**Product brief: myoelectric hand, left, small adult size**

**Who and why**
- For people who have lost a hand below the elbow and want separate finger movement in daily life. It is worn without a glove.
- We plan 300 a year.

**What it must do**
- Move each finger on its own. The thumb must face the fingers and also close against the side of the index finger.
- Close the fingers in 1.2 s and bring the thumb to any position in 1.5 s, both unloaded.
- Grip with 75 N and pinch sideways with 15 N.
- Carry 3 kg hooked over the fingers with the power off.
- Take a 50 N push on one straight fingertip, and survive a closed finger being forced.

**Limits**
- At most 220 mm from the forearm's end to the longest fingertip, and 85 mm across the palm.
- At most 500 g, both halves of the wrist coupling included.

**Forearm**
- It is made for each wearer and ends in a 50 mm round. We supply the coupling half that is bonded into it.
- It supplies 7.4 V nominal, 4 A at most, and two muscle signals.
- The other hand turns the wrist without end. The wrist holds 1 Nm where it is left and comes off without tools.

**Use and care**
- Sweat, dust and splashes at the sink must not stop it. It is not for immersion.
- A clinic can change one finger without disturbing the others and without soldering.

**Cost**
- Parts and assembly: 3,500 euros at most.

**Shop and suppliers**
- We have an assembly room and a small machine shop. Local suppliers cast, forge, mould, machine, grind, cut gears, work sheet and tube, print plastics and metals, wind springs, heat-treat, plate and build electronics.

---

**What the loads come to**

1. **Load cases.** The longest finger, the middle one, measures 41 mm from knuckle to middle joint and 42 mm on to the tip.
   - Power grip: 75 N / 4 = 18.8 N a finger. Halfway up the first segment that is 0.38 Nm at the knuckle, and at the middle joint 0.77 Nm.
   - Side pinch: 15 N at the thumb's end, 91.5 mm from its axis, is 1.37 Nm.
   - Push on an open fingertip: 50 N × 83 mm = 4.2 Nm at the knuckle and about 10 Nm at the wrist.

**Finding room for six motors**

2. **Finger motors lie in the palm.** Each finger needs its own motor and the thumb needs two. A 10 mm gearmotor with encoder is 44 mm long, while the first segments are 29.5 to 41 mm, so it does not fit inside them. Tendons from the forearm would put our drive into a part made for each wearer. The knuckles stand 15 to 17 mm apart across the palm, so four 10 mm motors fit side by side.

3. **One motor curls both finger joints.** A motor at the middle joint would meet the same length problem. Instead, a straight steel link 1 mm thick runs from a pin behind the knuckle axis to a pin in front of the middle axis. The index finger's middle joint turns 99 degrees while its knuckle turns 90.

4. **The thumb carries its flexion motor.** From the palm, that drive would have to cross the swing axis. The 91.5 mm thumb has room for it. The swing motor lies across the palm and starts 9.5 mm from the swing axis. A 44 mm motor would come out through the far side, so this one is a 28 mm spur gearmotor.

**Holding without current, and giving way when forced**

5. **A worm at every driven axis.** A screw pushing a crank loses leverage toward the ends of its travel, and spur gears need a brake. A single-start worm of module 0.5 and 6 mm pitch diameter has a lead angle of 4.8 degrees, below the friction angle, so it holds by itself. The price is efficiency, taken as 34%.

| Axis | Gearhead torque, rated / at 1 A | Wheel | Output | Speed |
|---|---|---|---|---|
| Finger | 70 / 154 mNm | 20 teeth | 0.47 / 1.05 Nm | 98°/s |
| Thumb swing | 55 / 170 mNm | 20 teeth | 0.37 / 1.15 Nm | 57°/s |
| Thumb flexion | 67 / 200 mNm | 24 teeth | 0.55 / 1.6 Nm | 59°/s |

   Bronze faces at both ends of the worm take its thrust, so none reaches the gearhead.

6. **A slipping clutch in every wheel.** A worm that cannot be driven back would otherwise break its teeth when a closed finger is forced. Two disc springs press the wheel onto a 1:5 cone with 650 N. At a friction of 0.12 and a mean radius of 3.05 mm the cone holds 0.12 × 650 × 3.05 / 0.0995 = 2.4 Nm, and the springs' own rubbing brings it to about 2.5. Thumb flexion has three springs and slips at 4.5 Nm. An open finger rests on a metal stop instead. At 50 N the link adds 600 N × 3.4 mm there, so the stop takes up to 6.2 Nm.

**Pieces that show and pieces that carry**

7. **Knuckles of titanium grade 5.** They are bare, polished and wet with sweat. Steel weighs three quarters more, and bare aluminium pits. Drums are 13 mm across, 10 mm wide on index and middle finger and 8 mm on the other two.

8. **Nylon fingers on steel levers.** A nylon square would not carry the clutch's torque from a 5 mm axle. A lever of 450 HB steel sits on the axle's 3.8 mm square and reaches up inside the finger, where two screws hold it.

9. **An aluminium frame takes the loads of fingers and thumb.** The 7075 tray has a 2 mm floor and ribs up to 7 mm high. Each finger's 3.6 mm tongue sits in a 3.7 mm groove with two M1.6 screws from the back. The shells can then be 1.8 mm nylon.

10. **The cost aim rules out moulds for nylon.** There are 17 different nylon pieces. At an assumed 5,000 euros a mould they would add 283 euros to each hand in the first year, so all are laser-sintered. The same aim gives all six drives one worm, five of them one wheel, and the fingers only two widths of knuckle.

**A wrist that turns, clicks and comes off**

11. **Turning.** An 18 mm hub turns in two flanged bronze bushes. Ten sprung balls drop into 36 holes on a 19 mm radius. With 9.5 N on each ball and hole edges met at 30 degrees, they hold 10 × 9.5 × tan 30° × 19 mm = 1.04 Nm before friction.

12. **Release.** A bayonet would use up the turning motion. A sprung ring latch engages the plug by 1 mm, and a button pressed with 8 N frees it. Two key pins in the plug's notches stop the plug from turning.

**Wires**

13. **One board and a coaxial plug.** A coaxial contact lets the wrist turn without end. The board has three dual motor bridges, each channel limited to 1 A. Six motors could draw 6 A, so the controller keeps the sum under 4 A. The board is to be varnished on both sides against sweat and splashes, with its sockets masked. Every motor has its own plug. Only the thumb's lead crosses moving joints, in a slack loop held by a clip and a grommet.

**How the pieces are made**
- Shells, finger segments and covers: laser-sintered nylon. Joint holes are reamed.
- Knuckles, frame, housings, levers and thumb carrier: milled. The levers and carrier start from plate that is already hard, so no heat treatment distorts their broached squares.
- Worm, axles, link pins and thumb cone: turned from 420 stainless, hardened, and ground where they run or seat.
- Wheels: turned from 42CrMo4, cut gap by gap, hardened, and ground in the bore.
- Bearings: turned bronze, with nickel silver at the middle joints.
- Wrist plate, plug and socket: turned and milled aluminium.
- Links, latch and small plates: laser-cut stainless.
- Finger and thumb pads: compression-moulded silicone.
- Bought: gearmotors, disc springs, coaxial pair, circlip, shim ring, balls, grooved and spring pins, and screws.

**Order of assembly**
1. Set each clutch on the bench against a torque gauge and lock it.
2. Build each finger as a module: bush, thrust guide, axle with wheel, worm screwed in through the teeth, gland, motor, cover, link, lever, segments, pad.
3. Screw the frame to the wrist plate. Add coaxial socket, detents, plug, shim ring and circlip.
4. Fit the recess liner, the swing drive with its carrier, the bracket, the board and the palm shell.
5. Hang the thumb on its carrier, press in the grommet, and fit cover and pad.
6. Screw on the four fingers from the back and plug them in.
7. Close the back shell and screw up the wrist ring, which closes round both shells' lips.
8. Fit latch and coaxial plug to the wrist socket, and click the hand in.

To change a finger, take the hand off the forearm, remove the ring and back shell, undo two screws and pull one plug.

**Check against the brief**
- Separate fingers, two thumb positions: met, with six drives. The thumb swings 75 degrees and flexes 60.
- Closing: fingers met at no-load speed, 90 / 98 = 0.92 s of 1.2 s. The thumb's 75 / 57 = 1.3 s of 1.5 s leaves out run-up, gear drag and a low pack; it has to be timed, and a late thumb needs a faster swing motor.
- 75 N grip: met halfway up the first segments (0.38 of 0.47 Nm), at the middle joint only above rated torque. At a straight fingertip the link adds leverage, and the middle finger gives about 8.5 N at 1 A.
- 15 N pinch: by calculation below the current limit (1.37 of 1.6 Nm), not continuously; the worm's efficiency, assumed in that sum, has to be measured and reach 29%. The worm then holds it.
- 3 kg unpowered: met. All of it on one finger's middle joint is 1.2 Nm, against slip at 2.5; the worm, at 34% efficiency, under half, can't run back.
- 50 N on a fingertip: to be tested. If the link took the whole push, the stop would see about 270 MPa on the middle finger and 310 on the ring finger, whose narrower drum gives the lever more overhang. Titanium grade 2 yields at 275, so it would rely on the shoulder at the middle joint taking its share. The knuckles are therefore of grade 5, which yields at about 830 MPa and bears the 310 without the shoulder's help; it costs more and mills more slowly. The nylon round the lever and the tongue's M1.6 screws must still be worked out for this push.
- Forced finger: to be tested. Slip depends on grease; at a friction of 0.10 the same setting needs 780 N of the 930 that flatten the springs.
- Length: met, about 196 of 220 mm. Width: met, about 73 of 85 mm.
- Mass: to be weighed. The budget with both coupling halves is 415 g, the estimate 463 g. Above the limit of 500 g, the wrist parts must be lightened.
- Forearm: met for the 50 mm ring, the 7.4 V and both muscle signals, which have their own poles. To stay under 4 A in all, the cap on the motors must leave room for the board's own draw.
- Wrist: endless turning and release without tools met. The 1 Nm hold is to be tested, since only friction gives a margin over the 1.04 Nm worked out; if it falls short, the detent springs must be stiffer.
- Splashes: missed in part. The finger gears are closed and the board is to be varnished, but the thumb's two gears, the thumb carrier's opening into the palm, the finger sockets and the shell seam are unsealed. Before release the thumb's flexion gear must get a cover, for which room has to be found. Silicone seals must close the sockets and seam, to be reseated at each finger change, and the gap between swing housing and palm shell, behind which the swing gear lies. Their shape and seats have to be worked out, and all of it proved in a splash test. Sweat and dust enter by the same gaps. The coaxial pair needs a seal ring, the blackened thumb carrier nickel plating, and the bare aluminium frame, forks and wrist parts anodising. The model lacks the gear cover, the seals, the varnish and these finishes.
- Finger change: met, with two screws and one plug; the other fingers stay in place.
- 3,500 euros: not costed; quotes and an assembly time are needed before release. Sintering, shared drive parts and two knuckle widths serve it; titanium works against it.
- Weak spots still open, to be put to the buyer: the locked wrist has 0.35 mm of end play, the coupling fits no other maker's wrist, and grip force is judged from motor current because the fingertips have no sensors.

design.py (build123d, millimetres) builds the pieces and their assembly, and ends with product, the parts list, where each made piece names the folder of its shop programs. Part 1 of 3:

FILE: design.py
"""Myoelectric left hand: four worm-driven fingers with linked middle joints, a thumb that swings and flexes, and a quick-release wrist."""
import math
from collections import namedtuple
from functools import cache

from build123d import *


YEARLY = 300
CUT, KEEP = Mode.SUBTRACT, Mode.INTERSECT
X, Y, Z = Vector(1, 0, 0), Vector(0, 1, 0), Vector(0, 0, 1)

# Fasteners and fits
M16, M16_CORE, M16_CLEAR, M16_HEAD, M16_SINK = 1.6, 1.25, 1.8, 3.0, 3.6  # countersink ISO 15065
M2, M2_CORE, M2_CLEAR, M2_SINK, M2_HEAD = 2.0, 1.6, 2.2, 4.48, 4.2
M25, M25_PITCH, WAFER_D, WAFER_T, WAFER_L, WAFER_SEAT, JAM_L = 2.5, 0.45, 5.0, 0.6, 4.0, 5.5, 3.0  # ultra-low heads at both ends of an axle
M3, M3_CORE, M3_CLEAR, M3_HEAD = 3.0, 2.5, 3.2, 5.8
PIN_D, PIN_RUN, PIN_SINK = 2.0, 2.03, 2.5  # pins hold by a knurl, grooves or their own spring, and run in holes reamed over
PIVOT_L, PIVOT_KNURL, PIVOT_STEP, PIN_EDGE = 4.6, 1.6, 0.02, 0.2
PLAY, PRESS, GAP, LEAD_IN = 0.04, 0.03, 0.1, 0.6
CLOSE = 0.03  # play of the drives' ground journals, and at their shoulders
INSERT_D, INSERT_L = 3.0, 4.0
BRACKET_HOLE, FOOT_HOLE = (4.8, 6.0), (5.2, 6.5)  # blind holes, tapped and drilled so deep

# Worm drive of all six axes. Wheel axis X, worm behind it at +Y, motor toward -Z.
MODULE, TEETH, PRESSURE, BACKLASH, CROWN = 0.5, 20, 25, 0.03, 0.002
WORM_PITCH_D, THREAD_L, JOURNAL_D, JOURNAL_L, COLLAR_D, GUIDE_Z = 6.0, 6.0, 3.0, 1.9, 4.7, 4.0
WORM_L = 2 * GUIDE_Z - CLOSE
WORM_D, WORM_ROOT, WORM_END = WORM_PITCH_D + 2 * MODULE, WORM_PITCH_D - 2.5 * MODULE, WORM_L / 2 + JOURNAL_L
HELIX = math.degrees(math.asin(MODULE / WORM_PITCH_D))  # under 5 degrees: the grip holds without current
LEAD = math.pi * MODULE / math.cos(math.radians(HELIX))
GROOVE_TIP, GAP_FLOOR = 0.2, 0.47
HEX_AF, HEX_DEPTH, HEX_PILOT = 1.7, 2.7, 3.3
WHEEL_W, WHEEL_X, WHEEL_ROOM = 3.2, -3.2, 5.7
CENTRES = (TEETH * MODULE + WORM_PITCH_D) / 2
BORE_D, BORE_TOP, GUIDE_D, GUIDE_DRILL, GUIDE_L, UNREAMED = 7.5, 3.3, 5.0, 4.9, 2.0, 0.5
GLAND_D, GLAND_PITCH, GLAND_L, GLAND_EDGE, GLAND_TAPPED = 8.0, 0.5, 2.6, 0.5, 6.5  # the gland takes the worm's thrust and sets its end float
GLAND_HOLES, GLAND_HOLE = (-2.6, 2.6), (1.0, 1.2)  # for a pin spanner
BLOCK, BLOCK_TOP, BLOCK_BEVEL, MOTOR_Z = 5.0, 7.0, 2.0, -9.5  # half width, closed end, edge bevel, motor face
MOTOR_D, MOTOR_L, HEAD_L, ENCODER_L, SHAFT_D = 10.0, 44.0, 16.5, 3.0, 2.0
SPUR_MOTOR_W, SPUR_MOTOR_L, SPUR_HEAD_L = 12.0, 28.0, 9.0
PILOT_D, PILOT_L, PILOT_FLAT = 8.0, 2.7, 3.4  # a set screw on the pilot's flat holds the gearmotor and clocks its lead
MOTOR_SCREW_Z, MOTOR_SCREW_L = MOTOR_Z + 1.6, 3.0
AXLE_D, AXLE_EDGE, SQUARE, SQUARE_L, BUSH_D = 5.0, 0.3, 3.8, 2.4, 6.0

# Overload clutches of all six axes: nested disc springs press the wheel onto a 1:5 cone, in a grease without solid lubricant (friction 0.12).
Disc = namedtuple("Disc", "outside inside thick free fitted count")  # DIN EN 16983; the height of one spring, free and as set
FINGER_DISC, THUMB_DISC = Disc(8.0, 3.2, 0.5, 0.7, 0.565, 2), Disc(10.0, 5.2, 0.5, 0.75, 0.575, 3)
CONE_D, CONE_TAPER, CONE_GRIP, TAKE_UP = 6.4, 0.2, 0.013, 0.2  # the wheel stretches by the grip, and may follow wear by the take-up
DISC_RECESS = 0.2
WEB_X, DISC_X = WHEEL_X + WHEEL_W / 2 + TAKE_UP, WHEEL_X - WHEEL_W / 2 + DISC_RECESS
CONE_X = (DISC_X + TAKE_UP, WEB_X - GAP)
CLUTCH_SCREW_X = DISC_X - FINGER_DISC.fitted - (FINGER_DISC.count - 1) * FINGER_DISC.thick

# Knuckle
DRUM_R, SLOT_W = 6.5, 1.2
SAW_D, INSIDE_R = 16.0, 2.1  # the slot ends short of the worm's bore
GEAR_BEVEL, GEAR_ROOM = 1.9, (-5.0, -6.5)  # gear cover: its bevel, and its inside over the teeth and over the clutch
GEAR_SCREW, GEAR_SCREW_X, GEAR_EAR = (0.9, -7.5), -5.9, 2.0
SEAT_Y = CENTRES - BLOCK
TONGUE_X, TONGUE_Y, TONGUE_Z, TONGUE_SCREWS = (2.0, 5.6), SEAT_Y - 1, (-20.5, -7.0), (-11.7, -18.0)  # keyed in a groove of the frame
TONGUE_MID, TONGUE_BACK, TONGUE_ROOT, TONGUE_SEAT, SPOT_FACE = sum(TONGUE_X) / 2, 10.0, -6.0, 9.0, 4.0
TONGUE_PLAY = 0.1  # across the groove
STOP_Z = 3.5  # above it a lug stops the straight finger's lever
ANCHOR, ANCHOR_END = (2.6, 5.0), -2.7  # the link's fixed pin and the end of its hole

# Fingers come in two widths: half the drum, half the root, the lever's outer face, height of the screw plate and of the lever's crank, centre of the slot's saw
Width = namedtuple("Width", "name drum root lever plate crank saw")
WIDE, NARROW = Width("Wide", 5.0, 7.8, 6.8, 17.5, 9.0, (-2.0, 8.2)), Width("Narrow", 4.0, 7.3, 6.3, 16.0, 8.3, (-2.3, 7.8))
# Place of the knuckle, fan, bend as drawn, lengths of the first and end segment, length of the window below the middle joint
Finger = namedtuple("Finger", "name width at fan bend first end window")
INDEX = Finger("Index", WIDE, (-18.6, 0.0, 122.3), 0.0, 3.5, 39.5, 39.0, 10.5)
MIDDLE = Finger("Middle", WIDE, (-1.7, 4.0, 122.0), 2.5, 8.0, 41.0, 43.0, 8.6)
RING = Finger("Ring", NARROW, (14.3, 3.5, 117.2), 5.0, 10.0, 34.5, 38.5, 8.2)
LITTLE = Finger("Little", NARROW, (29.5, 0.5, 109.4), 7.0, 7.0, 29.5, 33.0, 7.5)
FINGERS = (INDEX, MIDDLE, RING, LITTLE)
KNUCKLE_RANGE = 90
CHEEK_R, THROAT_Z, NOSE_R, NOSE_HALF, FACET_R, CHANNEL_W = 6.3, 5.3, 4.6, 5.3, 1.5, 2.2
HUB_CAP_R, LIP_END = 4.2, -1.5  # the cheek ends in a round cap over the lever's eye and a lip in front of it
WINDOW_HALF, JOINT_BUSH_D = 2.6, 3.5  # a bush in each cheek spreads the joint pin's load in the nylon
FORK_W, FORK_R, FORK_NECK, TANG_W, TANG_TOP, TANG_PIN = 4.8, 3.2, 6.6, 4.4, 15.5, (-1.5, 9.5)
CRANK, CRANK_ANGLE, FORK_SLOT = 5.2, 38, 5.5  # the link's moving pin
LINK_T, LINK_W, LINK_BELLY, LINK_EYE, LINK_NECK = 1.0, 2.0, 2.8, 1.9, 5.0
LEVER_R, LEVER_W, LEVER_PAD, CRANK_Z, CRANK_R = 3.8, 4.4, (1.0, 3.6), 7.8, 1.0
SLIP = 12  # the first segment slips on along the link, so many degrees off its own axis
PLATE_L, PLATE_W, PLATE_T, PLATE_PITCH, PLATE_X = 9.4, 4.8, 1.2, 4.4, 5.0
END_BEND = 12.5
DIMPLE_D, DIMPLE_AT = 1.0, (3.0, -4.8, 18.0)  # a pair in the ring finger's palm face
# End segment and pad, from the tip down: height, half width, palm side, back, fullness
END_ROWS = [(-19, 5.3, -5.1, 5.7, 2.4), (-11, 5.5, -5.6, 5.2, 2.3), (-6, 5.2, -5.5, 4.2, 2.2)]
END_ROOT = (5.4, -5.4, 5.6, 2.6)
PAD_SEAM, PAD_SLANT, STUD_D, STUD_TOP, BEAD = -13.0, 35, 5.0, -4.0, 0.4

# Thumb: the swing and flexion axes cross at THUMB_AT
THUMB_AT, THUMB_SWING, THUMB_TILT = (-15.0, -13.0, 71.0), -22, 30
SWING_RANGE, FLEX_RANGE = (-50, 25), (-30, 30)
THUMB_ROWS = [(-7, 7.8, 1.0, 14.4, 2.7), (-4, 9.2, -0.5, 16.1, 2.7), (1, 9.8, -1.5, 17.0, 2.7), (8, 9.8, -1.5, 17.4, 2.7), (16, 9.4, 0.0, 17.6, 2.5), (28, 9.4, 0.0, 18.2, 2.3),
              (38, 9.0, 0.8, 18.2, 2.3), (50, 8.2, 1.0, 16.3, 2.3), (63, 7.5, -0.2, 14.3, 2.2), (75, 6.8, -2.1, 10.8, 2.2), (84, 5.5, -2.6, 7.0, 2.1)]
THUMB_L, THUMB_TIP_Y, THUMB_SEAM, THUMB_STUD = 91.5, 0.6, (4.0, 78.0, 55), (2.4, 85.0)
COVER_EDGE = [(20, 9.0), (16, 7.6), (14, 3.0), (10, 2.4), (4, 1.5), (2.6, 3.0), (4.0, 9.0), (4.0, 12.5), (1.5, 15.5), (-6, 17.0)]
CAP_EDGE = [(20, 8.7), (16.2, 7.3), (14.2, 2.0), (9.5, -3.5), (7, -8.0)]
THUMB_TEETH, THUMB_WHEEL_W = 24, 4.2
THUMB_CONE_D, THUMB_CONE_X = 8.0, (-THUMB_WHEEL_W / 2 - TAKE_UP, THUMB_WHEEL_W / 2 - TAKE_UP)
TENON, TENON_D, CARRIER_EYE = 5.0, 6.8, 5.4  # the cone's square in the carrier's cheek
STUB_D, STUB_PITCH, STUB_FLATS, STUB_THREAD = 5.0, 0.5, 4.3, 3.3
NUT_AF, NUT_T, KEYED_D, KEYED_T = 7.0, 1.5, 8.0, 0.5
KEYED_X = THUMB_WHEEL_W / 2 + THUMB_DISC.fitted + (THUMB_DISC.count - 1) * THUMB_DISC.thick
THUMB_CENTRES = (THUMB_TEETH * MODULE + WORM_PITCH_D) / 2
EAR_X, EAR_R, EAR_BACK = (6.0, 8.0), 3.6, 8.5
THUMB_AXLE_D, EAR_BUSH_D = 3.0, 4.5
THUMB_JOURNAL, AXLE_SCREW, AXLE_SCREW_L, AXLE_NECK = THUMB_AXLE_D - 0.03, -4.2, 5.0, 2.5  # a set screw in the carrier passes through the cone's square and stands in the axle's neck
SPINE_HALF, SPINE_BEVEL, SPINE_BORE, SPINE_Y, SPINE_Z = 7.0, 4.5, 10.4, (7.0, 16.0), (3.0, 35.0)  # a trough round the gearmotor carries the cover
RELIEF_Y, RELIEF_Z, HEEL = 6.1, 5.4, (1.8, 3.0)
COVER_SCREWS, CAP_SCREW, COVER_NOTCH = (22.5, 32.0), 4.6, (2.6, 10.0)
THUMB_CORE = (1.0, 7.4, 9.5, 54.0)  # hollow beyond the gearmotor: centre, diameter and depth
COVER_SEAT, CAP_SEAT = 17.4, 17.0
THUMB_LEAD, MOTOR_CLIP_Z, MOTOR_CLIP_T, MOTOR_CLIP_MOUTH = (4.2, 4.7), (35.5, 39.5), 0.8, 8.4
CARRIER_BASE, CARRIER_ARM, CARRIER_BACK, CARRIER_SIDE, CARRIER_TOE, CARRIER_HEEL = (-18.8, -16.3), (6.7, 8.5), (-7.8, -4.4), 2.8, 3.4, 4.4
CARRIER_SQUARE = (CARRIER_BASE[0], CARRIER_BASE[1] + 1)
SWING_TOP, SWING_STOP_H, SWING_STOP_L = NARROW.drum, 1.8, 3.0  # the carrier's heel meets a wedge on the swing housing at both ends of its travel
BRACKET_T, EYE_T, BRACKET_R, BRACKET_FOOT, BRACKET_SCREWS = 3.6, 2.0, 3.4, (-3.5, 7.5), (-1.0, 5.0)
BOSS_R, LUG_X, LUG_Y, LUG_SCREWS = 4.2, -12.3, 8.0, (-5.0, 1.0)  # swing housing
LUG_HOLE, KEEPER_SCREW, KEEPER_T, KEEPER_D = LUG_X + 2.1, sum(LUG_SCREWS) / 2, 3.0, 4.0

# Axles: the journal's shoulder and the square's end
AXLE_ENDS = {**{w.name: (w.lever - WAFER_T - GAP - SQUARE_L, w.lever - WAFER_T - GAP) for w in (WIDE, NARROW)},
             "Swing": (SWING_TOP + CLOSE, SWING_TOP + CLOSE + CARRIER_BASE[1] - CARRIER_BASE[0])}
SQUARE_GRIP = 0.02

# Bronze bearings, and the joint bushes of nickel silver: bore, outside, length, chamfers; the axle bushes are sized after pressing, the ear bushes close by their interference
THRUST_GUIDE = (JOURNAL_D, GUIDE_D + PRESS, GUIDE_L, 0.1, UNREAMED + GAP)
BUSH_X = CONE_X[1] + CLOSE  # it stands proud of the knuckle, so that the cone and the lever's hub run on bronze
AXLE_BUSH = {name: (AXLE_D, BUSH_D + PRESS, shoulder - CLOSE - BUSH_X, 0.1) for name, (shoulder, _) in AXLE_ENDS.items()}
JOINT_BUSH = (PIN_RUN, JOINT_BUSH_D - PLAY, NOSE_HALF - GAP - WINDOW_HALF, 0.15)
EAR_BUSH, PIVOT_SLEEVE = (THUMB_AXLE_D + PRESS, EAR_BUSH_D + PRESS, EAR_X[1] - EAR_X[0], 0.2), (M3 + GAP, EAR_BUSH_D - PLAY, EYE_T + 2 * GAP, 0.1)

RING_D, RING_Z, RING_THREAD, RING_PITCH, LIP_Z = 50.0, (17.0, 25.0), 47.0, 0.75, 21.0
RING_BORE, RING_EDGE = RING_THREAD + GAP, 0.4
KNURLS, KNURL_ANGLE, KNURL_DEPTH = 96, 30, 0.25  # diamond knurl DIN 82 RGE 1.6
PLUG_D, FLANGE_D, FLANGE_Z = 31.0, 44.0, (14.5, 15.8)
LOCK_Z, LOCK_D, PLUG_NOSE, NOTCHES, NOTCH_W, NOTCH_H = (10.9, 12.5), 28.8, (1.2, 2.0), 6, 2.1, 4.0  # the nose pushes the latch aside at 31 degrees
LOCK_W = 1.85  # the plug's groove reaches below the latch's bed, so that the latch drops in before the flange seats
CUP_D, CUP_Z, CUP_HEAD_D, CUP_HEAD_Z = 36.0, (-3.0, -0.5), 47.0, 8.5  # the socket's cup is bonded into the forearm's end, which is notched for the button
BOND_GROOVE, KEY_Z, KEY_L = (34.6, -1.0, 1.6), 2.7, 5.0
LATCH_T, LATCH_R, LATCH_HOLE, LATCH_TRAVEL, LATCH_BEND = 1.5, 18.0, 31.2, 1.1, 1.5
LATCH_Z = (sum(LOCK_Z) - LATCH_T) / 2
BUTTON_W, BUTTON_Y, BUTTON_END, BUTTON_ROOM = 12.0, 23.5, 2.5, 20.5
LATCH_SPRING_D, LATCH_WIRE, LATCH_COILS, LATCH_FREE, LATCH_SEAT = 4.0, 0.5, 6, 10.0, (16.3, 5.6)  # 6 N locked, 8 N pressed
RETAINER_R, RETAINER_ANGLES = 20.8, (30, 150, 240, 300)  # two screws stand close to where the latch bears
HUB_D, HUB_END, HUB_BORE, HUB_FLOOR, SPIGOT_D, DECK_Z = 18.0, 1.0, 13.0, 9.0, 44.0, 24.0
HUB_GROOVE, CIRCLIP_Z, CIRCLIP_ROOM = (17.0, 1.3), 3.8, 27.0  # DIN 471 for 18, which spreads to 26.2 on its way in
CIRCLIP_T, CIRCLIP_BACK, CIRCLIP_LUG, SHIM = 1.2, 2.4, 3.9, (25.0, 0.5)  # shim ring DIN 988
WRIST_BUSH_D, WRIST_BUSH_L, WRIST_FLANGE = 20.0, 5.0, (22.0, 1.2)  # two flanged bushes, one from each end of the plug
WRIST_BUSH_Z = (CIRCLIP_Z + SHIM[1] + PLAY, FLANGE_Z[1] + WRIST_FLANGE[1])
DECK_POCKETS, DECK_POCKET_R, DECK_POCKET_W, DECK_POCKET_Z = [(205, 335), (65, 115)], 13.0, 6.4, 19.0
COAX_D, COAX_PITCH, COAX_THREAD, COAX_L, COAX_BORE, COAX_TAPPED, COAX_FLANGE = 10.0, 0.75, 5.0, 16.0, 9.2, 6.5, (12.0, 0.8)
COAX_POLES = [(6, 5), (4.5, 5), (4.5, 9), (3, 9), (3, 13)]
DETENTS, DETENT_R, DETENT_D, BALL_D, DETENT_DEPTH = 36, 19.0, 1.5, 3.0, 6.2  # the balls meet the greased holes' edges at 30 degrees
DETENT_T, DETENT_BORE, DETENT_SCREW_R, DETENT_HOLE, DETENT_SINK = 1.0, 22.6, 13.5, (2.5, 3.0), 2.0  # the hard plate that the balls run on
BALL_ANGLES = (30, 60, 90, 120, 150, 210, 240, 270, 300, 330)
BALL_Z = FLANGE_Z[1] + DETENT_T + math.sqrt(BALL_D**2 - DETENT_D**2) / 2
BALL_LIFT = FLANGE_Z[1] + DETENT_T + BALL_D / 2 - BALL_Z
SPRING_D, SPRING_WIRE, SPRING_COILS, SPRING_FREE = 2.9, 0.5, 4, 5.05
SPRING_Z = BALL_Z + (math.sqrt((BALL_D + SPRING_WIRE) ** 2 - (SPRING_D - SPRING_WIRE) ** 2) - SPRING_WIRE) / 2  # the ball sinks into the end coil
SPRING_L = RING_Z[0] + DETENT_DEPTH - SPRING_Z
FOOT_SCREWS, FOOT_SEAT = (-17.8, -11.6, 11.6, 17.8), 20.3

# Palm: height, thumb side, little finger's side, front, back, widest line, fullness in front and behind, ball of the thumb, hollow, lean of the sides,
# fall of the back toward the thumb, swell over the little finger's knuckle
PALM_ROWS = [(25, -25.0, 25.0, -25.0, 25.0, 0, 2.0, 2.0, 0.0, 0.0, 0.0, 0.0, 0.0),
             (35, -25.3, 25.7, -24.7, 24.4, 0, 2.0, 2.0, 0.6, 0.0, 0.0, 0.0, 0.0),
             (47, -26.3, 28.5, -23.4, 23.0, -1, 2.1, 2.0, 2.7, 0.0, 0.0, 0.0, 0.0),
             (59, -29.5, 32.2, -21.0, 22.0, -2, 2.3, 2.1, 8.5, 0.5, 0.1, 0.0, 0.0),
             (70, -30.5, 35.2, -18.5, 21.5, -1, 2.5, 2.2, 7.5, 2.0, 0.2, 1.0, 0.4),
             (82, -31.5, 37.3, -14.5, 21.0, 1, 2.8, 2.5, 4.0, 3.5, 0.4, 3.5, 1.2),
             (97, -33.0, 38.2, -11.0, 20.5, 3, 3.2, 2.8, 1.5, 4.0, 0.55, 5.5, 1.6),
             (113, -32.0, 38.7, -8.5, 20.2, 4, 3.8, 3.2, 0.5, 4.0, 0.55, 5.5, 1.6),
             (119, -30.5, 38.8, -4.8, 20.0, 5, 4.0, 3.3, 0.0, 3.5, 0.5, 4.0, 1.6),
             (126, -27.5, 36.5, 0.0, 19.8, 8, 4.0, 3.6, 0.0, 3.0, 0.4, 1.5, 1.2),
             (130, -26.0, 35.7, 2.5, 19.2, 9, 4.0, 3.8, 0.0, 3.0, 0.35, 0.5, 0.6),
             (132, -23.5, 33.5, 5.0, 16.5, 10, 4.0, 3.8, 0.0, 3.0, 0.35, 0.5, 0.4)]
THENAR, HOLLOW, FALL, EDGE_SWELL = (228, 27), (275, 30), (142, 28), (27, 25)  # direction and spread, in degrees round the palm
KNUCKLE_DROP, KNUCKLE_LINE, DROP_ZONE = 14.5, (0.0, 41.0), (75.0, 115.0)
WALL, SEAM_Y, LAP, ROOM_TOP, SOCKET_R, WEB_TOP, HORN_TOP = 1.8, 1.0, 1.2, 113.0, 3.7, -4.8, -2.2
ROOM_EDGE = [(-50, 0), (50, 0), (50, 90), (6, 109), (-50, 109)]
MOTOR_ROOM = 0.3  # round the tails of the two outer gearmotors
LINER_T, PEG_D, RIM_R = 2.0, 2.5, 0.8
# Thumb recess: depth, then its outline (x, z)
RECESS = [(-LINER_T, [(-20, 95.5), (-11, 91), (-5.5, 80), (-5, 68), (-9, 57), (-16, 55), (-24, 59), (-28, 69), (-29, 81), (-27.5, 92)]),
          (-11, [(-18.5, 104), (-8.5, 95), (-4, 80), (-3.5, 67), (-7, 56), (-16, 54), (-28, 57.5), (-38, 68), (-38, 84), (-30, 98)]),
          (-28, [(-18, 112), (-6, 99), (-3, 81), (-3.3, 68), (-7.7, 57.2), (-17, 56), (-31, 60), (-44, 68), (-44, 87), (-33, 104)])]
SEAM_SCREWS, SEAM_TURN, SEAM_PITCH, SEAM_WALL, SEAM_T = (37.6, SEAM_Y, 91.0), 5, 6.0, 1.4, 1.5

# Frame and board
FRAME_T, FLOOR_T, FOOT_TOP, FRAME_EDGE = 7.0, 2.0, 32.0, -9.7
INDEX_RIB = ((5.0, 10.6), (-36.0, 0))  # runs on beside the index finger's tongue, whose seat is no thicker than the floor
SEAT_X, SEAT_END, FENCE_Y, RIB_X, RIB_END = (0.8, 6.6), -23.0, SEAT_Y - 2 * GAP, 2.4, -37.5
RAIL_T, STANDOFF_D, CORNER_R = 6.5, 4.2, 1.35
FRAME_SIDES = [(-24, 100), (-24, 60), (-20.8, 44), (-20.8, DECK_Z), (20.8, DECK_Z), (20.8, 46), (27, 66)]
# Two rails run unbroken from the foot into the ribs of the fingers' seats
RAILS = [[(-30, 30), (-6.7, 30), (-6.7, 48), (-5.3, 50), (-5.3, 56), (-1.5, 78), (2.4, 84), (2.4, 92), (-2, 92), (-6, 88.5), (-12, 93), (-16.2, 93), (-16.2, 84.8), (-6.9, 84.8),
          (-6.9, 77), (-8.6, 74), (-8.6, 66), (-11.8, 56), (-11.8, 47.5), (-30, 47.5)],
         [(10.7, 30), (19, 30), (17, 41), (30, 43), (30, 47.5), (17, 47.5), (14.6, 55), (17.3, 78), (17.3, 82), (11.8, 82), (8.8, 56), (8.8, 50), (10.7, 48)]]
FRAME_WINDOW = ((5, 10.8), (82, 103))
PALM_SCREWS, BACK_SCREWS = [(4.0, 77.5), (21.0, 59.0), (3.5, 70.0)], [(-14.1, 96.0, 16.0), (15.9, 85.0, 16.0)]
LINER_PEGS, LEAD_WINDOW = [(-21.0, 86.0), (-20.0, 63.5)], (-14.5, 70.5)
WINDOW, COLLAR_T, CLIP_D = (9.0, 7.0, 2.5), 0.8, 1.9
GROMMET_T, GROMMET_GRIP = 3.0, 0.15
BOARD_T, BOARD_Z, BOARD_HALF = 1.0, (25.8, 55.0), 21.5
BOARD_SCREWS = [(-18.3, 45.0), (18.3, 45.0), (7.5, 28.2)]
SOCKETS, WRIST_SOCKET = (-15.3, -5.1, 9.5, 0.3, 4.0, -16.3), (2.0, 43.2)  # four fingers on the board's back, swing and thumb under it
SOCKET_Z, UPRIGHT_SOCKET_Z, SWING_WINDOW = BOARD_Z[1] - 3.3, 45.6, (3.0, 62.0)  # the little finger's socket stands upright, clear of its motor
WRIST_NETS = ("VBAT", "VBAT", "EMG_OPEN", "EMG_CLOSE", "GND", "GND")


# ---------------------------------------------------------------- features

def polar(r, degrees):
    return r * math.cos(math.radians(degrees)), r * math.sin(math.radians(degrees))


def box(xs, ys, zs, mode=Mode.ADD, at=Location()):
    add(at * Solid.make_box(xs[1] - xs[0], ys[1] - ys[0], zs[1] - zs[0], Plane((xs[0], ys[0], zs[0]))), mode=mode)


def boss(at, way, d, length, mode=Mode.ADD):
    add(Solid.make_cylinder(d / 2, length, Plane(at, z_dir=way)), mode=mode)


def hole(at, way, d, depth, sink=0.0, point=False):
    """A hole from at along way, with a 90 degree countersink or a drill point."""
    boss(at, way, d, depth, CUT)
    if sink:
        add(Solid.make_cone(sink / 2, d / 2, (sink - d) / 2, Plane(at, z_dir=way)), mode=CUT)
    if point:
        add(Solid.make_cone(d / 2, 0, d / 2 * math.tan(math.radians(20)), Plane(Vector(at) + way * depth, z_dir=way)), mode=CUT)


def outline(*points, mode=Mode.ADD):
    turn = sum(a[0] * b[1] - a[1] * b[0] for a, b in zip(points, points[1:] + points[:1]))
    Polygon(*(points if turn > 0 else points[::-1]), align=None, mode=mode)


def panel(us, vs, r=0.0, mode=Mode.ADD):
    with Locations((sum(us) / 2, sum(vs) / 2)):
        RectangleRounded(us[1] - us[0], vs[1] - vs[0], r, mode=mode) if r else Rectangle(us[1] - us[0], vs[1] - vs[0], mode=mode)


def corners(sketch, *places):
    return [sketch.vertices().sort_by_distance((*p, 0))[0] for p in places]


def across(y):
    """The plane at that depth, with sketch coordinates x and z; it faces the palm side."""
    return Plane.XZ.offset(-y)


def turned(profile):
    """A piece of revolution about Z from (diameter, z) corners."""
    with BuildPart() as part:
        with BuildSketch(Plane.XZ):
            outline(*[(d / 2, z) for d, z in profile])
        revolve(axis=Axis.Z)
    return part.part


def chamfered(d, z0, z1, edge):
    """The corners of a round from z0 to z1 with both edges broken."""
    return [(d - 2 * edge, z0), (d, z0 + edge), (d, z1 - edge), (d - 2 * edge, z1)]


def sleeve(inside, outside, length, edge, heel=None):
    """Its bore has a lead-in at the upper end; heel is a larger chamfer at the lower one."""
    return turned([*chamfered(outside, 0, length, heel or edge)[:2], *chamfered(outside, 0, length, edge)[2:], (inside + 2 * edge, length), (inside, length - edge), (inside, 0)])


def tube(inside, outside, length):
    return turned([(inside, 0), (outside, 0), (outside, length), (inside, length)])


def rod(profile):
    return turned([(0, profile[0][1]), *profile, (0, profile[-1][1])])


def flow(rows, count):
    """Rows at even steps, on curves that pass through the given ones and never overshoot them."""
    steps = [math.hypot(b[0] - a[0], max(abs(v - u) for u, v in zip(a[1:5], b[1:5]))) for a, b in zip(rows, rows[1:])]
    rates = [[(v - u) / h for u, v in zip(a, b)] for a, b, h in zip(rows, rows[1:], steps)]
    slopes = [rates[0], *([2 * p * q / (p + q) if p * q > 0 else 0 for p, q in zip(a, b)] for a, b in zip(rates, rates[1:])), rates[-1]]
    out = []
    for i in range(count):
        s, k = i * sum(steps) / (count - 1), 0
        while k < len(steps) - 1 and s > steps[k]:
            s, k = s - steps[k], k + 1
        t, h = s / steps[k], steps[k]
        out.append([(1 + 2 * t) * (1 - t) ** 2 * a + t * (1 - t) ** 2 * h * p + t * t * (3 - 2 * t) * b + t * t * (t - 1) * h * q
                    for a, b, p, q in zip(rows[k], rows[k + 1], slopes[k], slopes[k + 1])])
    return out


def oval(degrees, n):
    """A point on the unit section of fullness n: 2 is a circle, 4 nearly square."""
    c, s = polar(1, degrees)
    return polar((abs(c) ** n + abs(s) ** n) ** (-1 / n), degrees)


def hoop(points):
    return Wire([Edge.make_spline([Vector(p) for p in points], periodic=True, parameters=list(range(len(points) + 1)))])


def digit(rows, tip, tip_y):
    """A smooth finger along Z through rows (z, half width, palm side, back, fullness), closed by a dome."""
    z, half, y0, y1, n = rows[-1]
    dome = []
    for degrees in (25, 45, 62, 75, 85):
        f, rise = polar(1, degrees)
        y = (y0 + y1) / 2 * (1 - rise) + tip_y * rise
        dome.append((z + (tip - z) * rise, half * f, y - (y1 - y0) / 2 * f, y + (y1 - y0) / 2 * f, 2.0))
    return Solid.make_loft([hoop([(half * u, (y0 + y1 + (y1 - y0) * v) / 2, z) for u, v in (oval(67.5 + 22.5 * k, n) for k in range(16))])
                            for z, half, y0, y1, n in flow([*rows, *dome], round((tip - rows[0][0]) / 2.5) + 8)])


# ---------------------------------------------------------------- places

def crank(bend):
    return polar(CRANK, 180 - CRANK_ANGLE + bend)


def link_length(f):
    return math.dist(ANCHOR, (crank(0)[0], f.first + crank(0)[1]))


def middle_bend(f, bend):
    """The middle joint's angle that the crossed four-bar gives at that knuckle angle."""
    y, z = (a - j for a, j in zip(ANCHOR, polar(f.first, 90 + bend)))
    reach = math.hypot(y, z)
    spread = math.acos((CRANK**2 + reach**2 - link_length(f) ** 2) / (2 * CRANK * reach))
    return (math.degrees(math.atan2(z, y) - spread) + CRANK_ANGLE - bend) % 360 - 180


def knuckle_at(f):
    return Pos(f.at) * Rot(Y=f.fan)


def first_at(f):
    return knuckle_at(f) * Rot(X=f.bend)


def end_at(f):
    return first_at(f) * Pos(Z=f.first) * Rot(X=middle_bend(f, f.bend))


def pad_at(f):
    return Rot(X=END_BEND) * Pos(Z=f.end)


def link_at(f):
    start = Vector(0, *ANCHOR)
    end = (knuckle_at(f).inverse() * end_at(f) * Pos(0, *crank(0))).position
    return knuckle_at(f) * Plane(start - X * LINK_T / 2, end - start, X).location


def along(at, way):
    return Plane(at, z_dir=way).location


def bush_at(name):
    return along(X * (AXLE_ENDS[name][0] - CLOSE), -X)


def point(place, *at):
    return [round(v, 4) for v in (place * Pos(*at)).position]


def way(place, *to):
    return [round(v, 6) for v in (place * Pos(*to)).position - place.position]


SIDEWAYS = Plane.YZ.location
CARRIER_AT = Pos(THUMB_AT) * Rot(Z=180 + THUMB_SWING)
THUMB = CARRIER_AT * Rot(X=-THUMB_TILT)
SWING = Plane(Vector(THUMB_AT) + Z * (CARRIER_BASE[0] - CLOSE - SWING_TOP), Z, -X).location
SEAM = Pos(SEAM_SCREWS) * Rot(Z=SEAM_TURN)
BALLS, DETENT_SCREWS = [polar(DETENT_R, angle) for angle in BALL_ANGLES], [polar(DETENT_SCREW_R, 120 * k) for k in range(3)]
RETAINER_SCREWS = [polar(RETAINER_R, angle) for angle in RETAINER_ANGLES]
BRACKET_Z = THUMB_AT[2] + CARRIER_ARM[1] + GAP


# ---------------------------------------------------------------- worm drive

def worm_profile(stock=0.0):
    """A journal and a plain thrust collar at each end of the thread; stock is left on both for grinding."""
    journal, face = JOURNAL_D - CLOSE + 2 * stock, WORM_L / 2 + stock
    half = [*chamfered(journal, -WORM_END, WORM_END, 0.2)[:2], (journal, -face), (COLLAR_D, -face), (COLLAR_D, -THREAD_L / 2), *chamfered(WORM_D, -THREAD_L / 2, 0, 0.5)[:2]]
    return [*half, *[(d, -z) for d, z in half[::-1]]]


def make_worm():
    flank, start, over = math.tan(math.radians(PRESSURE)), -3 * LEAD, WORM_D / 2 + 0.1
    with BuildPart() as groove:
        with BuildSketch(Plane.XZ):
            mouth = GROOVE_TIP / 2 + (over - WORM_ROOT / 2) * flank
            outline((WORM_ROOT / 2, -GROOVE_TIP / 2), (over, -mouth), (over, mouth), (WORM_ROOT / 2, GROOVE_TIP / 2))
        sweep(path=Edge.make_helix(LEAD, LEAD, WORM_PITCH_D / 2), is_frenet=True)
    with BuildPart() as part:
        add(rod(worm_profile()))
        for turn in range(6):
            add(Pos(Z=start + turn * LEAD) * groove.part, mode=CUT)
        hole((0, 0, -WORM_END), Z, HEX_AF, HEX_PILOT, point=True)
        with BuildSketch(Plane.XY.offset(-WORM_END)):
            RegularPolygon(HEX_AF / 2 + 0.01, 6, major_radius=False)
        extrude(amount=HEX_DEPTH, mode=CUT)
    return part.part


def wheel_pitch_d(teeth):
    return teeth * LEAD / math.pi


def gap_flanks(teeth, z, count=5):
    """Both flanks of the gap on +X, from its floor outward, as the worm's thread rolls them at z from mid face."""
    pitch, centres, slope, rise = wheel_pitch_d(teeth) / 2, (teeth * MODULE + WORM_PITCH_D) / 2, math.tan(math.radians(PRESSURE)), LEAD / (2 * math.pi)
    crest, floor = (centres - math.sqrt(r**2 - z**2) for r in (WORM_D / 2, WORM_D / 2 + MODULE / 4))
    middle, flanks = z * math.tan(math.radians(HELIX)), []
    for side in (-1, 1):
        flank = [(floor, middle + side * GAP_FLOOR / 2)]
        for k in range(count):
            x = crest + (pitch + MODULE - crest) * k / (count - 1)
            r = math.hypot(centres - x, z)
            y = side * ((LEAD - GROOVE_TIP + BACKLASH) / 2 + CROWN * z**2 - (r - WORM_ROOT / 2) * slope) + rise * math.asin(z / r)
            touch = (pitch - x) / (side * slope * (centres - x) / r + rise * z / r**2)
            u, v = polar(math.hypot(x, touch), math.degrees(math.atan2(touch, x) - (touch - y) / pitch))
            flank.append((u, middle + side * max(side * (v - middle), GAP_FLOOR / 2)))
        flanks.append(flank)
    return flanks


def gap_angle(teeth, k):
    return 360 * (k + 0.5) / teeth


def toothed(teeth, width):
    """A right-handed worm wheel about Z, with a tooth on +X; its throated flanks wrap the worm and bear on it along a line."""
    with BuildPart() as gap:
        for k in range(-3, 4):
            z = k * (width / 2 + GAP) / 3
            with BuildSketch(Plane.XY.offset(z)):
                with BuildLine():
                    low, high = gap_flanks(teeth, z)
                    Polyline(high[1], high[0], low[0], low[1])
                    Spline(low[1:])
                    Line(low[-1], high[-1])
                    Spline(high[:0:-1])
                make_face()
        loft()
    with BuildPart() as part:
        Cylinder(wheel_pitch_d(teeth) / 2 + MODULE, width)
        add([Rot(Z=gap_angle(teeth, k)) * gap.part for k in range(teeth)], mode=CUT)
    return part.part


def cone(d, start, *places):
    """The corners of a clutch cone that narrows from d at start."""
    return [(d - CONE_TAPER * abs(z - start), z) for z in places]


def wheel_bore():
    return cone(CONE_D - CONE_GRIP, CONE_X[1] - WHEEL_X, -WHEEL_W / 2, WHEEL_W / 2)


def thumb_wheel_bore():
    return cone(THUMB_CONE_D - CONE_GRIP, THUMB_CONE_X[0], -THUMB_WHEEL_W / 2, THUMB_WHEEL_W / 2)


def make_worm_wheel():
    with BuildPart() as part:
        add(toothed(TEETH, WHEEL_W))
        add(rod(wheel_bore()), mode=CUT)
        hole((0, 0, -WHEEL_W / 2), Z, FINGER_DISC.outside + 2 * GAP, DISC_RECESS)  # centres the disc springs
    return part.part


def make_thumb_wheel():
    """Toothed all round, so that the worm meshes wherever the clutch has left it."""
    with BuildPart() as part:
        add(toothed(THUMB_TEETH, THUMB_WHEEL_W))
        add(rod(thumb_wheel_bore()), mode=CUT)
    return part.part


def thumb_cone_profile(stock=0.0):
    end, seat = EAR_X[0] - GAP, cone(THUMB_CONE_D + 2 * stock, THUMB_CONE_X[0], *THUMB_CONE_X)
    return [*chamfered(TENON_D, -end, 0, AXLE_EDGE)[:2], (TENON_D, THUMB_CONE_X[0]), *seat, (STUB_D, THUMB_CONE_X[1]), *chamfered(STUB_D, 0, end, PIN_EDGE)[2:]]


def make_thumb_cone(stock=0.0):
    """Along Z, hollow for the thumb's axle: a square for the carrier, the wheel's cone, and the nut's thread with two flats; stock is left for grinding."""
    end = EAR_X[0] - GAP
    with BuildPart() as part:
        add(rod(thumb_cone_profile(stock)))
        with BuildSketch(Plane.XY.offset(-end)):
            Circle(TENON_D)
            Rectangle(*[TENON + SQUARE_GRIP + 2 * stock] * 2, mode=CUT)
        extrude(amount=end + THUMB_CONE_X[0], mode=CUT)
        with BuildSketch(Plane.XY.offset(STUB_THREAD)):
            Circle(STUB_D)
            Rectangle(STUB_FLATS, STUB_D + 1, mode=CUT)
        extrude(amount=end, mode=CUT)
        Hole(THUMB_AXLE_D / 2)
        hole((0, 0, AXLE_SCREW), Y, M16 + GAP, TENON)
    return part.part


def make_keyed_washer():
    """Held by the cone's flats, it keeps the slipping springs from turning the nut."""
    with BuildPart() as part:
        with BuildSketch(mode=Mode.PRIVATE) as eye:
            Circle(STUB_D / 2 + GAP)
            Rectangle(STUB_FLATS + 2 * GAP, KEYED_D, mode=KEEP)
        with BuildSketch():
            Circle(KEYED_D / 2)
            add(eye.sketch, mode=CUT)
        extrude(amount=KEYED_T)
    return part.part


def make_clutch_nut():
    with BuildPart() as part:
        with BuildSketch():
            RegularPolygon(NUT_AF / 2, 6, major_radius=False)
            Circle(STUB_D / 2, mode=CUT)
        extrude(amount=NUT_T)
    return part.part


def make_thrust_guide():
    return sleeve(*THRUST_GUIDE)


def gland_profile():
    return [(GLAND_D, 0), *chamfered(GLAND_D, 0, GLAND_L, GLAND_EDGE)[2:]]


def make_gland():
    with BuildPart() as part:
        add(rod(gland_profile()))
        hole((0, 0, GLAND_L), -Z, JOURNAL_D, GLAND_L, JOURNAL_D + 2 * GAP)
        for x in GLAND_HOLES:
            hole((x, 0, 0), Z, *GLAND_HOLE, point=True)
    return part.part


def make_axle_bush(name):
    return sleeve(*AXLE_BUSH[name])


def cone_profile(stock=0.0):
    return cone(CONE_D + 2 * stock, CONE_X[1], *CONE_X)


def make_axle(name, stock=0.0):
    """Along Z, tapped right through: the wheel's cone, the journal, and a square for the lever or the carrier; stock is left for grinding."""
    (shoulder, end), journal = AXLE_ENDS[name], AXLE_D - CLOSE + 2 * stock
    with BuildPart() as part:
        add(rod([*cone_profile(stock), (journal, CONE_X[1]), *chamfered(journal, 0, end, AXLE_EDGE)[2:]]))
        with BuildSketch(Plane.XY.offset(shoulder)):
            Circle(AXLE_D)
            Rectangle(*[SQUARE + SQUARE_GRIP + 2 * stock] * 2, mode=CUT)
        extrude(amount=end - shoulder, mode=CUT)
        Hole(M25 / 2)
    return part.part


def worm_block(x, y, z0, z1):
    """The square barrel round a worm, with its two back edges bevelled."""
    with BuildPart() as part:
        box((x - BLOCK, x + BLOCK), (y - BLOCK, y + BLOCK), (z0, z1))
        chamfer(part.edges().filter_by(Axis.Z).group_by(Axis.Y)[-1], BLOCK_BEVEL)
    return part.part


def worm_bore(at, way):
    """From the motor's face: its pilot's seat and the gland's thread, the worm's room, the thrust guide's seat."""
    hole(at, way, GLAND_D, GLAND_TAPPED)
    hole(at, way, BORE_D, BORE_TOP - MOTOR_Z)
    hole(at, way, GUIDE_D, GUIDE_Z + GUIDE_L - MOTOR_Z - UNREAMED)
    hole(at, way, GUIDE_DRILL, GUIDE_Z + GUIDE_L - MOTOR_Z)


# ---------------------------------------------------------------- fingers

def hub_floor(w):
    """The lever's hub runs on into the drum, to here."""
    return AXLE_ENDS[w.name][0] - GAP


def gear_face(x):
    """The drum's open side, with a lug for the cover's screw."""
    with BuildSketch(Plane.YZ.offset(x)) as face:
        Circle(DRUM_R)
        with Locations(GEAR_SCREW):
            Circle(GEAR_EAR)
        fillet(corners(face, *[(GEAR_SCREW[0] + side * GEAR_EAR, -DRUM_R + 0.3) for side in (-1, 1)]), INSIDE_R)
    return face.sketch


def gear_dome(w, play=0.0):
    d, top = 2 * (DRUM_R + play), -w.root - play / 2
    return SIDEWAYS * rod([*chamfered(d, top, 0, GEAR_BEVEL)[:2], (d, -w.drum)])


def make_gear_cover(w):
    """The finger's cheek on the thumb side: it stands still and shuts wheel, clutch and worm in with their grease. Its rim is bedded in sealant."""
    rim, floor = GEAR_ROOM
    with BuildPart() as part:
        add(gear_dome(w))
        boss((GEAR_SCREW_X, *GEAR_SCREW), X, 2 * GEAR_EAR - GAP, -w.drum - GEAR_SCREW_X)
        with BuildSketch(Plane.YZ.offset(-w.root)):  # it runs on into the barrel as a plug
            Circle(WHEEL_ROOM - GAP)
            panel((SEAT_Y - GAP, 9), (-9, 9), mode=KEEP)
        extrude(amount=w.root + rim)
        with BuildSketch(Plane.YZ):
            panel((SEAT_Y - GAP, 9), (-9, 9))
            Circle(WHEEL_ROOM - GAP, mode=CUT)
        extrude(amount=-9, mode=CUT)
        add(SIDEWAYS * rod([*chamfered(2 * WHEEL_ROOM, floor, 0, rim - floor)[:2], (2 * WHEEL_ROOM, 0)]), mode=CUT)
        hole((WHEEL_X, CENTRES, MOTOR_Z), Z, BORE_D, BORE_TOP - MOTOR_Z)
        hole((0, *GEAR_SCREW), -X, M16_CLEAR, 9)
        hole((GEAR_SCREW_X, *GEAR_SCREW), -X, M16_HEAD + 0.3, 9)
    return part.part


def make_knuckle(w):
    with BuildPart() as part:
        with BuildSketch(Plane.YZ.offset(-w.drum)) as drum:
            Circle(DRUM_R)
            outline(polar(DRUM_R, 98), (SEAT_Y, BLOCK_TOP), (DRUM_R, BLOCK_TOP), (DRUM_R, -1), (TONGUE_BACK, TONGUE_ROOT), (TONGUE_BACK, MOTOR_Z), (SEAT_Y, MOTOR_Z), (SEAT_Y, 0))
            fillet(corners(drum, (SEAT_Y, -DRUM_R)), INSIDE_R)
        extrude(amount=2 * w.drum)
        add(worm_block(WHEEL_X, CENTRES, MOTOR_Z, BLOCK_TOP))
        box(TONGUE_X, (TONGUE_Y, TONGUE_BACK), TONGUE_Z)
        box((w.drum, w.lever), (LEVER_R + CLOSE, DRUM_R), (STOP_Z, BLOCK_TOP))
        with BuildSketch(Plane.YZ) as root:
            Circle(DRUM_R)
            panel((TONGUE_Y, BLOCK), (MOTOR_Z, 0))
            fillet(corners(root, (TONGUE_Y, -DRUM_R)), INSIDE_R)
        extrude(amount=w.drum)
        extrude(gear_face(0), amount=-w.drum)
        box((-w.drum, 0), (GEAR_SCREW[0], SEAT_Y), (MOTOR_Z, 0))
        with BuildSketch(Plane.YZ):  # slot for the link
            with Locations(w.saw):
                Circle(SAW_D / 2)
        extrude(amount=SLOT_W / 2, both=True, mode=CUT)
        hole((WEB_X, 0, 0), -X, 2 * WHEEL_ROOM, 2 * BLOCK)
        hole((hub_floor(w), 0, 0), X, 2 * (LEVER_R + GAP), w.drum - hub_floor(w))
        hole((hub_floor(w), 0, 0), -X, BUSH_D, 2 * BLOCK, BUSH_D + LEAD_IN)
        hole((-w.drum, *GEAR_SCREW), X, M16, w.drum + 0.7)
        hole((w.drum, *ANCHOR), -X, PIN_D, w.drum - ANCHOR_END, point=True)
        hole((w.drum, *ANCHOR), -X, PIN_SINK, PIN_EDGE, point=True)
        worm_bore((WHEEL_X, CENTRES, MOTOR_Z), Z)
        for z in TONGUE_SCREWS:
            hole((TONGUE_MID, TONGUE_BACK, z), -Y, M16_CLEAR, TONGUE_BACK)
            hole((TONGUE_MID, TONGUE_SEAT, z), Y, SPOT_FACE, BLOCK)
        hole((WHEEL_X, CENTRES, MOTOR_SCREW_Z), X, M2, 2 * BLOCK)
    return part.part


def plate_screws(w):
    return w.plate - PLATE_PITCH / 2, w.plate + PLATE_PITCH / 2


def lever_side(w, play):
    """A wedge: its back edge slants the way the first segment slips on, so that both edges bear in the nylon."""
    top, half = plate_screws(w)[1], LEVER_W / 2 + play
    y, z = polar(half, SLIP)
    with BuildSketch(Plane.YZ) as side:
        outline((-half, top), (y, top + z), (y + (top + z) * math.tan(math.radians(SLIP)), 0), (-half, 0))
        with Locations((0, top)):
            Circle(half)
    return side.sketch


def lever_front(w, play):
    """All that lies inside the lever's outer face."""
    outer, knee = w.lever + play, w.crank + 2 * play
    with BuildSketch(Plane.XZ) as front:
        outline((0, -9), (outer, -9), (outer, knee), (LEVER_PAD[1], knee + outer - LEVER_PAD[1]), (LEVER_PAD[1], 30), (0, 30))
    return front.sketch

def make_lever(w):
    """Carries the axle's torque into the first segment: an eye beside the drum, cranked inward above it. A screw draws its hub against the axle's shoulder."""
    with BuildPart() as part:
        extrude(lever_side(w, 0), amount=9, dir=X)
        box((0, 9), (LEVER_R, 9), (0, 30), CUT)
        with BuildSketch(Plane.YZ):
            Circle(LEVER_R)
            outline((0, 0), (0, CRANK_Z), (-LEVER_W / 2, CRANK_Z), polar(LEVER_R, 168))
        extrude(amount=9)
        extrude(lever_front(w, 0), amount=9, both=True, mode=KEEP)
        with BuildSketch(Plane.XZ):
            panel((-9, w.drum + GAP), (-9, CRANK_Z), CRANK_R)
            panel((-9, LEVER_PAD[0]), (0, 30))
        extrude(amount=9, both=True, mode=CUT)
        boss((w.lever, 0, 0), -X, 2 * LEVER_R, w.lever - AXLE_ENDS[w.name][0])
        hole((w.lever, 0, 0), -X, WAFER_SEAT, WAFER_T)
        Box(20, SQUARE, SQUARE, mode=CUT)
        for z in plate_screws(w):
            hole((0, 0, z), X, M16, 5)
    return part.part


def lever_room(w):
    with BuildPart() as part:
        extrude(lever_side(w, GAP / 2), amount=9, dir=X)
        extrude(lever_front(w, GAP), amount=9, both=True, mode=KEEP)
    return part.part


def make_first_segment(f):
    w, top = f.width, f.first
    # height, half width, half the flat palm face, half depth, depth of the bevels, radius of the back's edges
    rows = [(-7, w.root, w.drum + 0.5, 6.5, 2.0, 2.0), (w.crank, w.root, w.drum + 0.3, 6.5, 2.0, 2.0), (w.plate, 6.6, w.drum - 0.6, 5.9, 2.4, 3.2),
            (top - 5, NOSE_HALF + 0.1, 3.1, 5.1, 2.4, 3.8), (top + 5, NOSE_HALF - 0.1, 2.9, 4.9, 2.4, 3.8)]
    throat = BLOCK_TOP + 0.3
    with BuildPart() as part:
        for z, half, flat, deep, facet, back in flow(rows, 15):
            with BuildSketch(Plane.XY.offset(z)) as section:
                outline((flat, -deep), (half, facet - deep), (half, deep), (-half, deep), (-half, facet - deep), (-flat, -deep))
                fillet(section.vertices().group_by(Axis.Y)[-1], back)
                fillet(corners(section, (half, facet - deep), (-half, facet - deep)), FACET_R)
        loft()
        with BuildSketch(Plane.YZ):  # round ends about both joints, and behind the upper one a shoulder that the straight end segment stands on
            panel((-9, 9), (-9, top + 9))
            Circle(CHEEK_R, mode=CUT)
            with Locations((0, top)):
                Circle(NOSE_R, mode=CUT)
            (y0, z0), (y1, z1) = polar(CHEEK_R, -10), polar(NOSE_R, 10)
            outline((y0, z0), (8, 9), (8, top + NOSE_R), (0, top + NOSE_R), (-y1, top + z1), (-8, 9), (-y0, z0), mode=CUT)
        extrude(amount=9, both=True, mode=CUT)
        with BuildSketch(Plane.YZ.offset(-w.drum - 0.2)):  # fork over the drum
            outline((-9, -9), (9, -9), (9, throat), (-2, throat), (-4.8, THROAT_Z), (-9, THROAT_Z))
        extrude(amount=2 * w.drum + 0.4, mode=CUT)
        with BuildSketch(Plane.XY):  # the bevel runs on round the cheek
            outline((w.drum - 0.2, 7.4), (w.root + 0.6, 3.8), (w.root + 0.6, 7.4))
        revolve(axis=Axis((0, 0, 0), -X), revolution_arc=180, mode=CUT)
        add(gear_dome(w, 0.3), mode=CUT)
        with BuildSketch(Plane.YZ):  # the other cheek ends over the gear cover, and clears the worm's barrel
            outline((-9, -9), (9, -9), (9, throat), (SEAT_Y - 0.3, throat), (SEAT_Y - 0.3, THROAT_Z), (-9, THROAT_Z))
        extrude(amount=-9, mode=CUT)
        add(lever_room(w), mode=CUT)
        with BuildSketch(Plane.YZ):  # room for the lever's eye and the knuckle's stop
            outline((-9, -9), (9, -9), (9, throat), (0, throat), (-LEVER_W / 2, CRANK_Z + 0.4), (-LEVER_R - GAP, 0.8), (-LEVER_R - GAP, LIP_END), (-9, LIP_END))
        extrude(amount=w.lever + GAP, mode=CUT)
        with BuildSketch(Plane.YZ.offset(w.lever - 0.3)):  # the cheek ends while it has its full wall
            outline((-9, -9), (9, -9), (9, throat), (HUB_CAP_R, throat), (HUB_CAP_R, 0), (0, 0), (0, LIP_END), (-9, LIP_END))
            Circle(HUB_CAP_R, mode=CUT)
        extrude(amount=9, mode=CUT)
        with BuildSketch(Plane.YZ):  # channel for the link
            outline((-2.6, 5), (5.5, 5), (5.5, 8), (3.4, top - f.window + 1), (-4.5, top - f.window + 1))
        extrude(amount=CHANNEL_W / 2, both=True, mode=CUT)
        with BuildSketch(Plane.YZ):  # window
            panel((-9, FORK_R + 0.3), (top - f.window, top + 9))
        extrude(amount=WINDOW_HALF, both=True, mode=CUT)
        with BuildSketch(Plane.YZ.offset(PLATE_X)):
            with Locations((0, w.plate)):
                SlotOverall(PLATE_L + 0.4, PLATE_W + 0.4, 90)
        extrude(amount=4, mode=CUT)
        for z in plate_screws(w):
            hole((0, 0, z), X, M16_CLEAR, 9)
        if f is RING:
            for side in (-1, 1):
                hole((side * DIMPLE_AT[0], *DIMPLE_AT[1:]), -Y, DIMPLE_D, 9)
        for side in (-1, 1):
            hole((side * (NOSE_HALF + GAP), 0, top), X * -side, JOINT_BUSH_D, NOSE_HALF, JOINT_BUSH_D + LEAD_IN)
        y, z = crank(middle_bend(f, f.bend))
        hole((0, y, top + z), -X, PIN_D + 0.4, 9)  # lets the link's pin pass
    return part.part


def make_joint_bush():
    return sleeve(*JOINT_BUSH)


def make_screw_plate():
    with BuildPart() as part:
        with BuildSketch():
            SlotOverall(PLATE_L, PLATE_W, 90)
        extrude(amount=PLATE_T)
        for side in (-1, 1):
            hole((0, side * PLATE_PITCH / 2, PLATE_T), -Z, M16_CLEAR, PLATE_T, M16_SINK)
    return part.part


def make_link(f):
    """Straight, so that a pull does not bend it, and wider in the middle against buckling."""
    length = link_length(f)
    eyes = [(0, 0), (length, 0)]
    with BuildPart() as part:
        with BuildSketch() as flat:
            widths = [(0, LINK_W), (LINK_NECK, LINK_W), (length / 2, LINK_BELLY), (length - LINK_NECK, LINK_W), (length, LINK_W)]
            outline(*[(x, -wide / 2) for x, wide in widths], *[(x, wide / 2) for x, wide in widths[::-1]])
            with Locations(*eyes):
                Circle(LINK_EYE)
            fillet(corners(flat, *[(x, side * LINK_W / 2) for x in (LINK_EYE, length - LINK_EYE) for side in (-1, 1)]), 2)
            with Locations(*eyes):
                Circle(PIN_RUN / 2, mode=CUT)
        extrude(amount=LINK_T)
    return part.part


def make_pivot_pin():
    """For both ends of a link: ground where it runs, knurled at its upper end."""
    plain, knurled = (chamfered(PIN_D + side * PIVOT_STEP, 0, PIVOT_L, PIN_EDGE) for side in (-1, 1))
    return rod([*plain[:2], *[(d, PIVOT_L - PIVOT_KNURL) for d, _ in (plain[1], knurled[1])], *knurled[2:]])  # the knurl is rolled but not drawn


def make_fork():
    y0, y1 = TANG_PIN[0] - TANG_W / 2, TANG_PIN[0] + TANG_W / 2
    front = crank(0)[0] - LINK_EYE - GAP
    with BuildPart() as part:
        with BuildSketch(Plane.YZ) as side:
            Circle(FORK_R)
            outline(polar(FORK_R, 22), (y1, FORK_NECK), (y1, TANG_TOP), (y0, TANG_TOP), (y0, FORK_NECK), (front, FORK_SLOT - 1), (front, 1.2), polar(FORK_R, 222))
            fillet(corners(side, (y0, TANG_TOP), (y1, TANG_TOP), (front, 1.2), (front, FORK_SLOT - 1)), 1.5)
            fillet(corners(side, (y0, FORK_NECK), (y1, FORK_NECK)), 3.2)
        extrude(amount=FORK_W / 2, both=True)
        for at, side in (((0, 0), 1), (TANG_PIN, 1), (crank(0), -1)):
            hole((side * FORK_W / 2, *at), X * -side, PIN_D, FORK_W, PIN_SINK)
        box((-SLOT_W / 2, SLOT_W / 2), (-9, 9), (-9, FORK_SLOT), CUT)
    return part.part


def pad_side(y, z, slant=PAD_SLANT):
    """All that lies beyond a silicone pad's slanted seam."""
    return Pos(0, y, z) * Rot(X=slant) * Solid.make_box(60, 60, 40, Plane((-30, -30, 0)))


def stud(y, top):
    """The barbed stud that a silicone pad is pulled over."""
    return Pos(0, y, top) * turned([(0, -14), (STUD_D, -14), (STUD_D, -3), (STUD_D + 2 * BEAD, -3), (STUD_D + 2 * BEAD, -2.2), (STUD_D - 1.2, 0), (0, 0)])


@cache
def end_skin(length):
    return digit([(-length, *END_ROOT), (8 - length, *END_ROOT), *END_ROWS], 0, -1.2)


def make_end_segment(f):
    with BuildPart() as part:
        add(pad_at(f) * end_skin(f.end))
        add(pad_at(f) * pad_side(0, PAD_SEAM), mode=CUT)
        add(pad_at(f) * stud(-0.5, STUD_TOP))
        with BuildSketch(Plane.YZ):  # socket over the first segment's nose, open enough for the fist; its heel stands on the shoulder
            Circle(NOSE_R + 0.4)
            outline((9, -5), (9, NOSE_R), (0, NOSE_R), polar(NOSE_R + 0.4, 75), (-9, 7.7), (-9, -5))
        extrude(amount=9, both=True, mode=CUT)
        box((-FORK_W / 2 - GAP, FORK_W / 2 + GAP), (TANG_PIN[0] - TANG_W / 2 - GAP, TANG_PIN[0] + TANG_W / 2 + GAP), (0, TANG_TOP + 0.3), CUT)
        with BuildSketch(Plane.YZ):
            outline((2.3, 4), (0.7, 8), (-3.7, 8), (-6, 4))
        extrude(amount=FORK_W / 2 + GAP, both=True, mode=CUT)
        hole((END_ROOT[0], *TANG_PIN), -X, PIN_D, 18, PIN_SINK)
    return part.part


def make_finger_pad():
    with BuildPart() as part:
        add(end_skin(RING.end))
        add(pad_side(0, PAD_SEAM), mode=KEEP)
        add(stud(-0.5, STUD_TOP), mode=CUT)
    return part.part


# ---------------------------------------------------------------- thumb

def make_swing_housing():
    with BuildPart() as part:
        with BuildSketch(Plane.YZ.offset(WEB_X)):
            Circle(BOSS_R)
            outline(polar(BOSS_R, 124), (SEAT_Y, BLOCK_TOP), (CENTRES, BLOCK_TOP), (TONGUE_BACK, TONGUE_ROOT), (TONGUE_BACK, MOTOR_Z), (SEAT_Y, MOTOR_Z), polar(BOSS_R, 222))
        extrude(amount=SWING_TOP - WEB_X)
        with BuildSketch(Plane.YZ.offset(SWING_TOP)):  # stop for the carrier
            out, home = (THUMB_SWING + end for end in SWING_RANGE)
            tip = Vector(polar((CARRIER_HEEL + CLOSE) / math.cos(math.radians(home - out) / 2), (home + out) / 2))
            a, b = (tip + Vector(polar(SWING_STOP_L, angle)) for angle in (out + 90, home - 90))
            outline((tip.X, tip.Y), (a.X, a.Y), (a.X, b.Y), (b.X, b.Y))
        extrude(amount=SWING_STOP_H)
        box((WHEEL_X - BLOCK, WHEEL_X + BLOCK), (SEAT_Y, CENTRES + BLOCK), (MOTOR_Z, BLOCK_TOP))
        box((LUG_X, WHEEL_X), (LUG_Y, CENTRES + BLOCK), (MOTOR_Z, BLOCK_TOP))
        hole((WEB_X, 0, 0), -X, 2 * WHEEL_ROOM, 2 * BLOCK)
        hole((SWING_TOP, 0, 0), -X, BUSH_D, 2 * BLOCK, BUSH_D + LEAD_IN)
        hole((WHEEL_X, CENTRES, MOTOR_SCREW_Z), X, M2, 2 * BLOCK)
        worm_bore((WHEEL_X, CENTRES, MOTOR_Z), Z)
        for z in (*LUG_SCREWS, KEEPER_SCREW):
            hole((LUG_HOLE, LUG_Y, z), Y, M2, BLOCK)
    return part.part
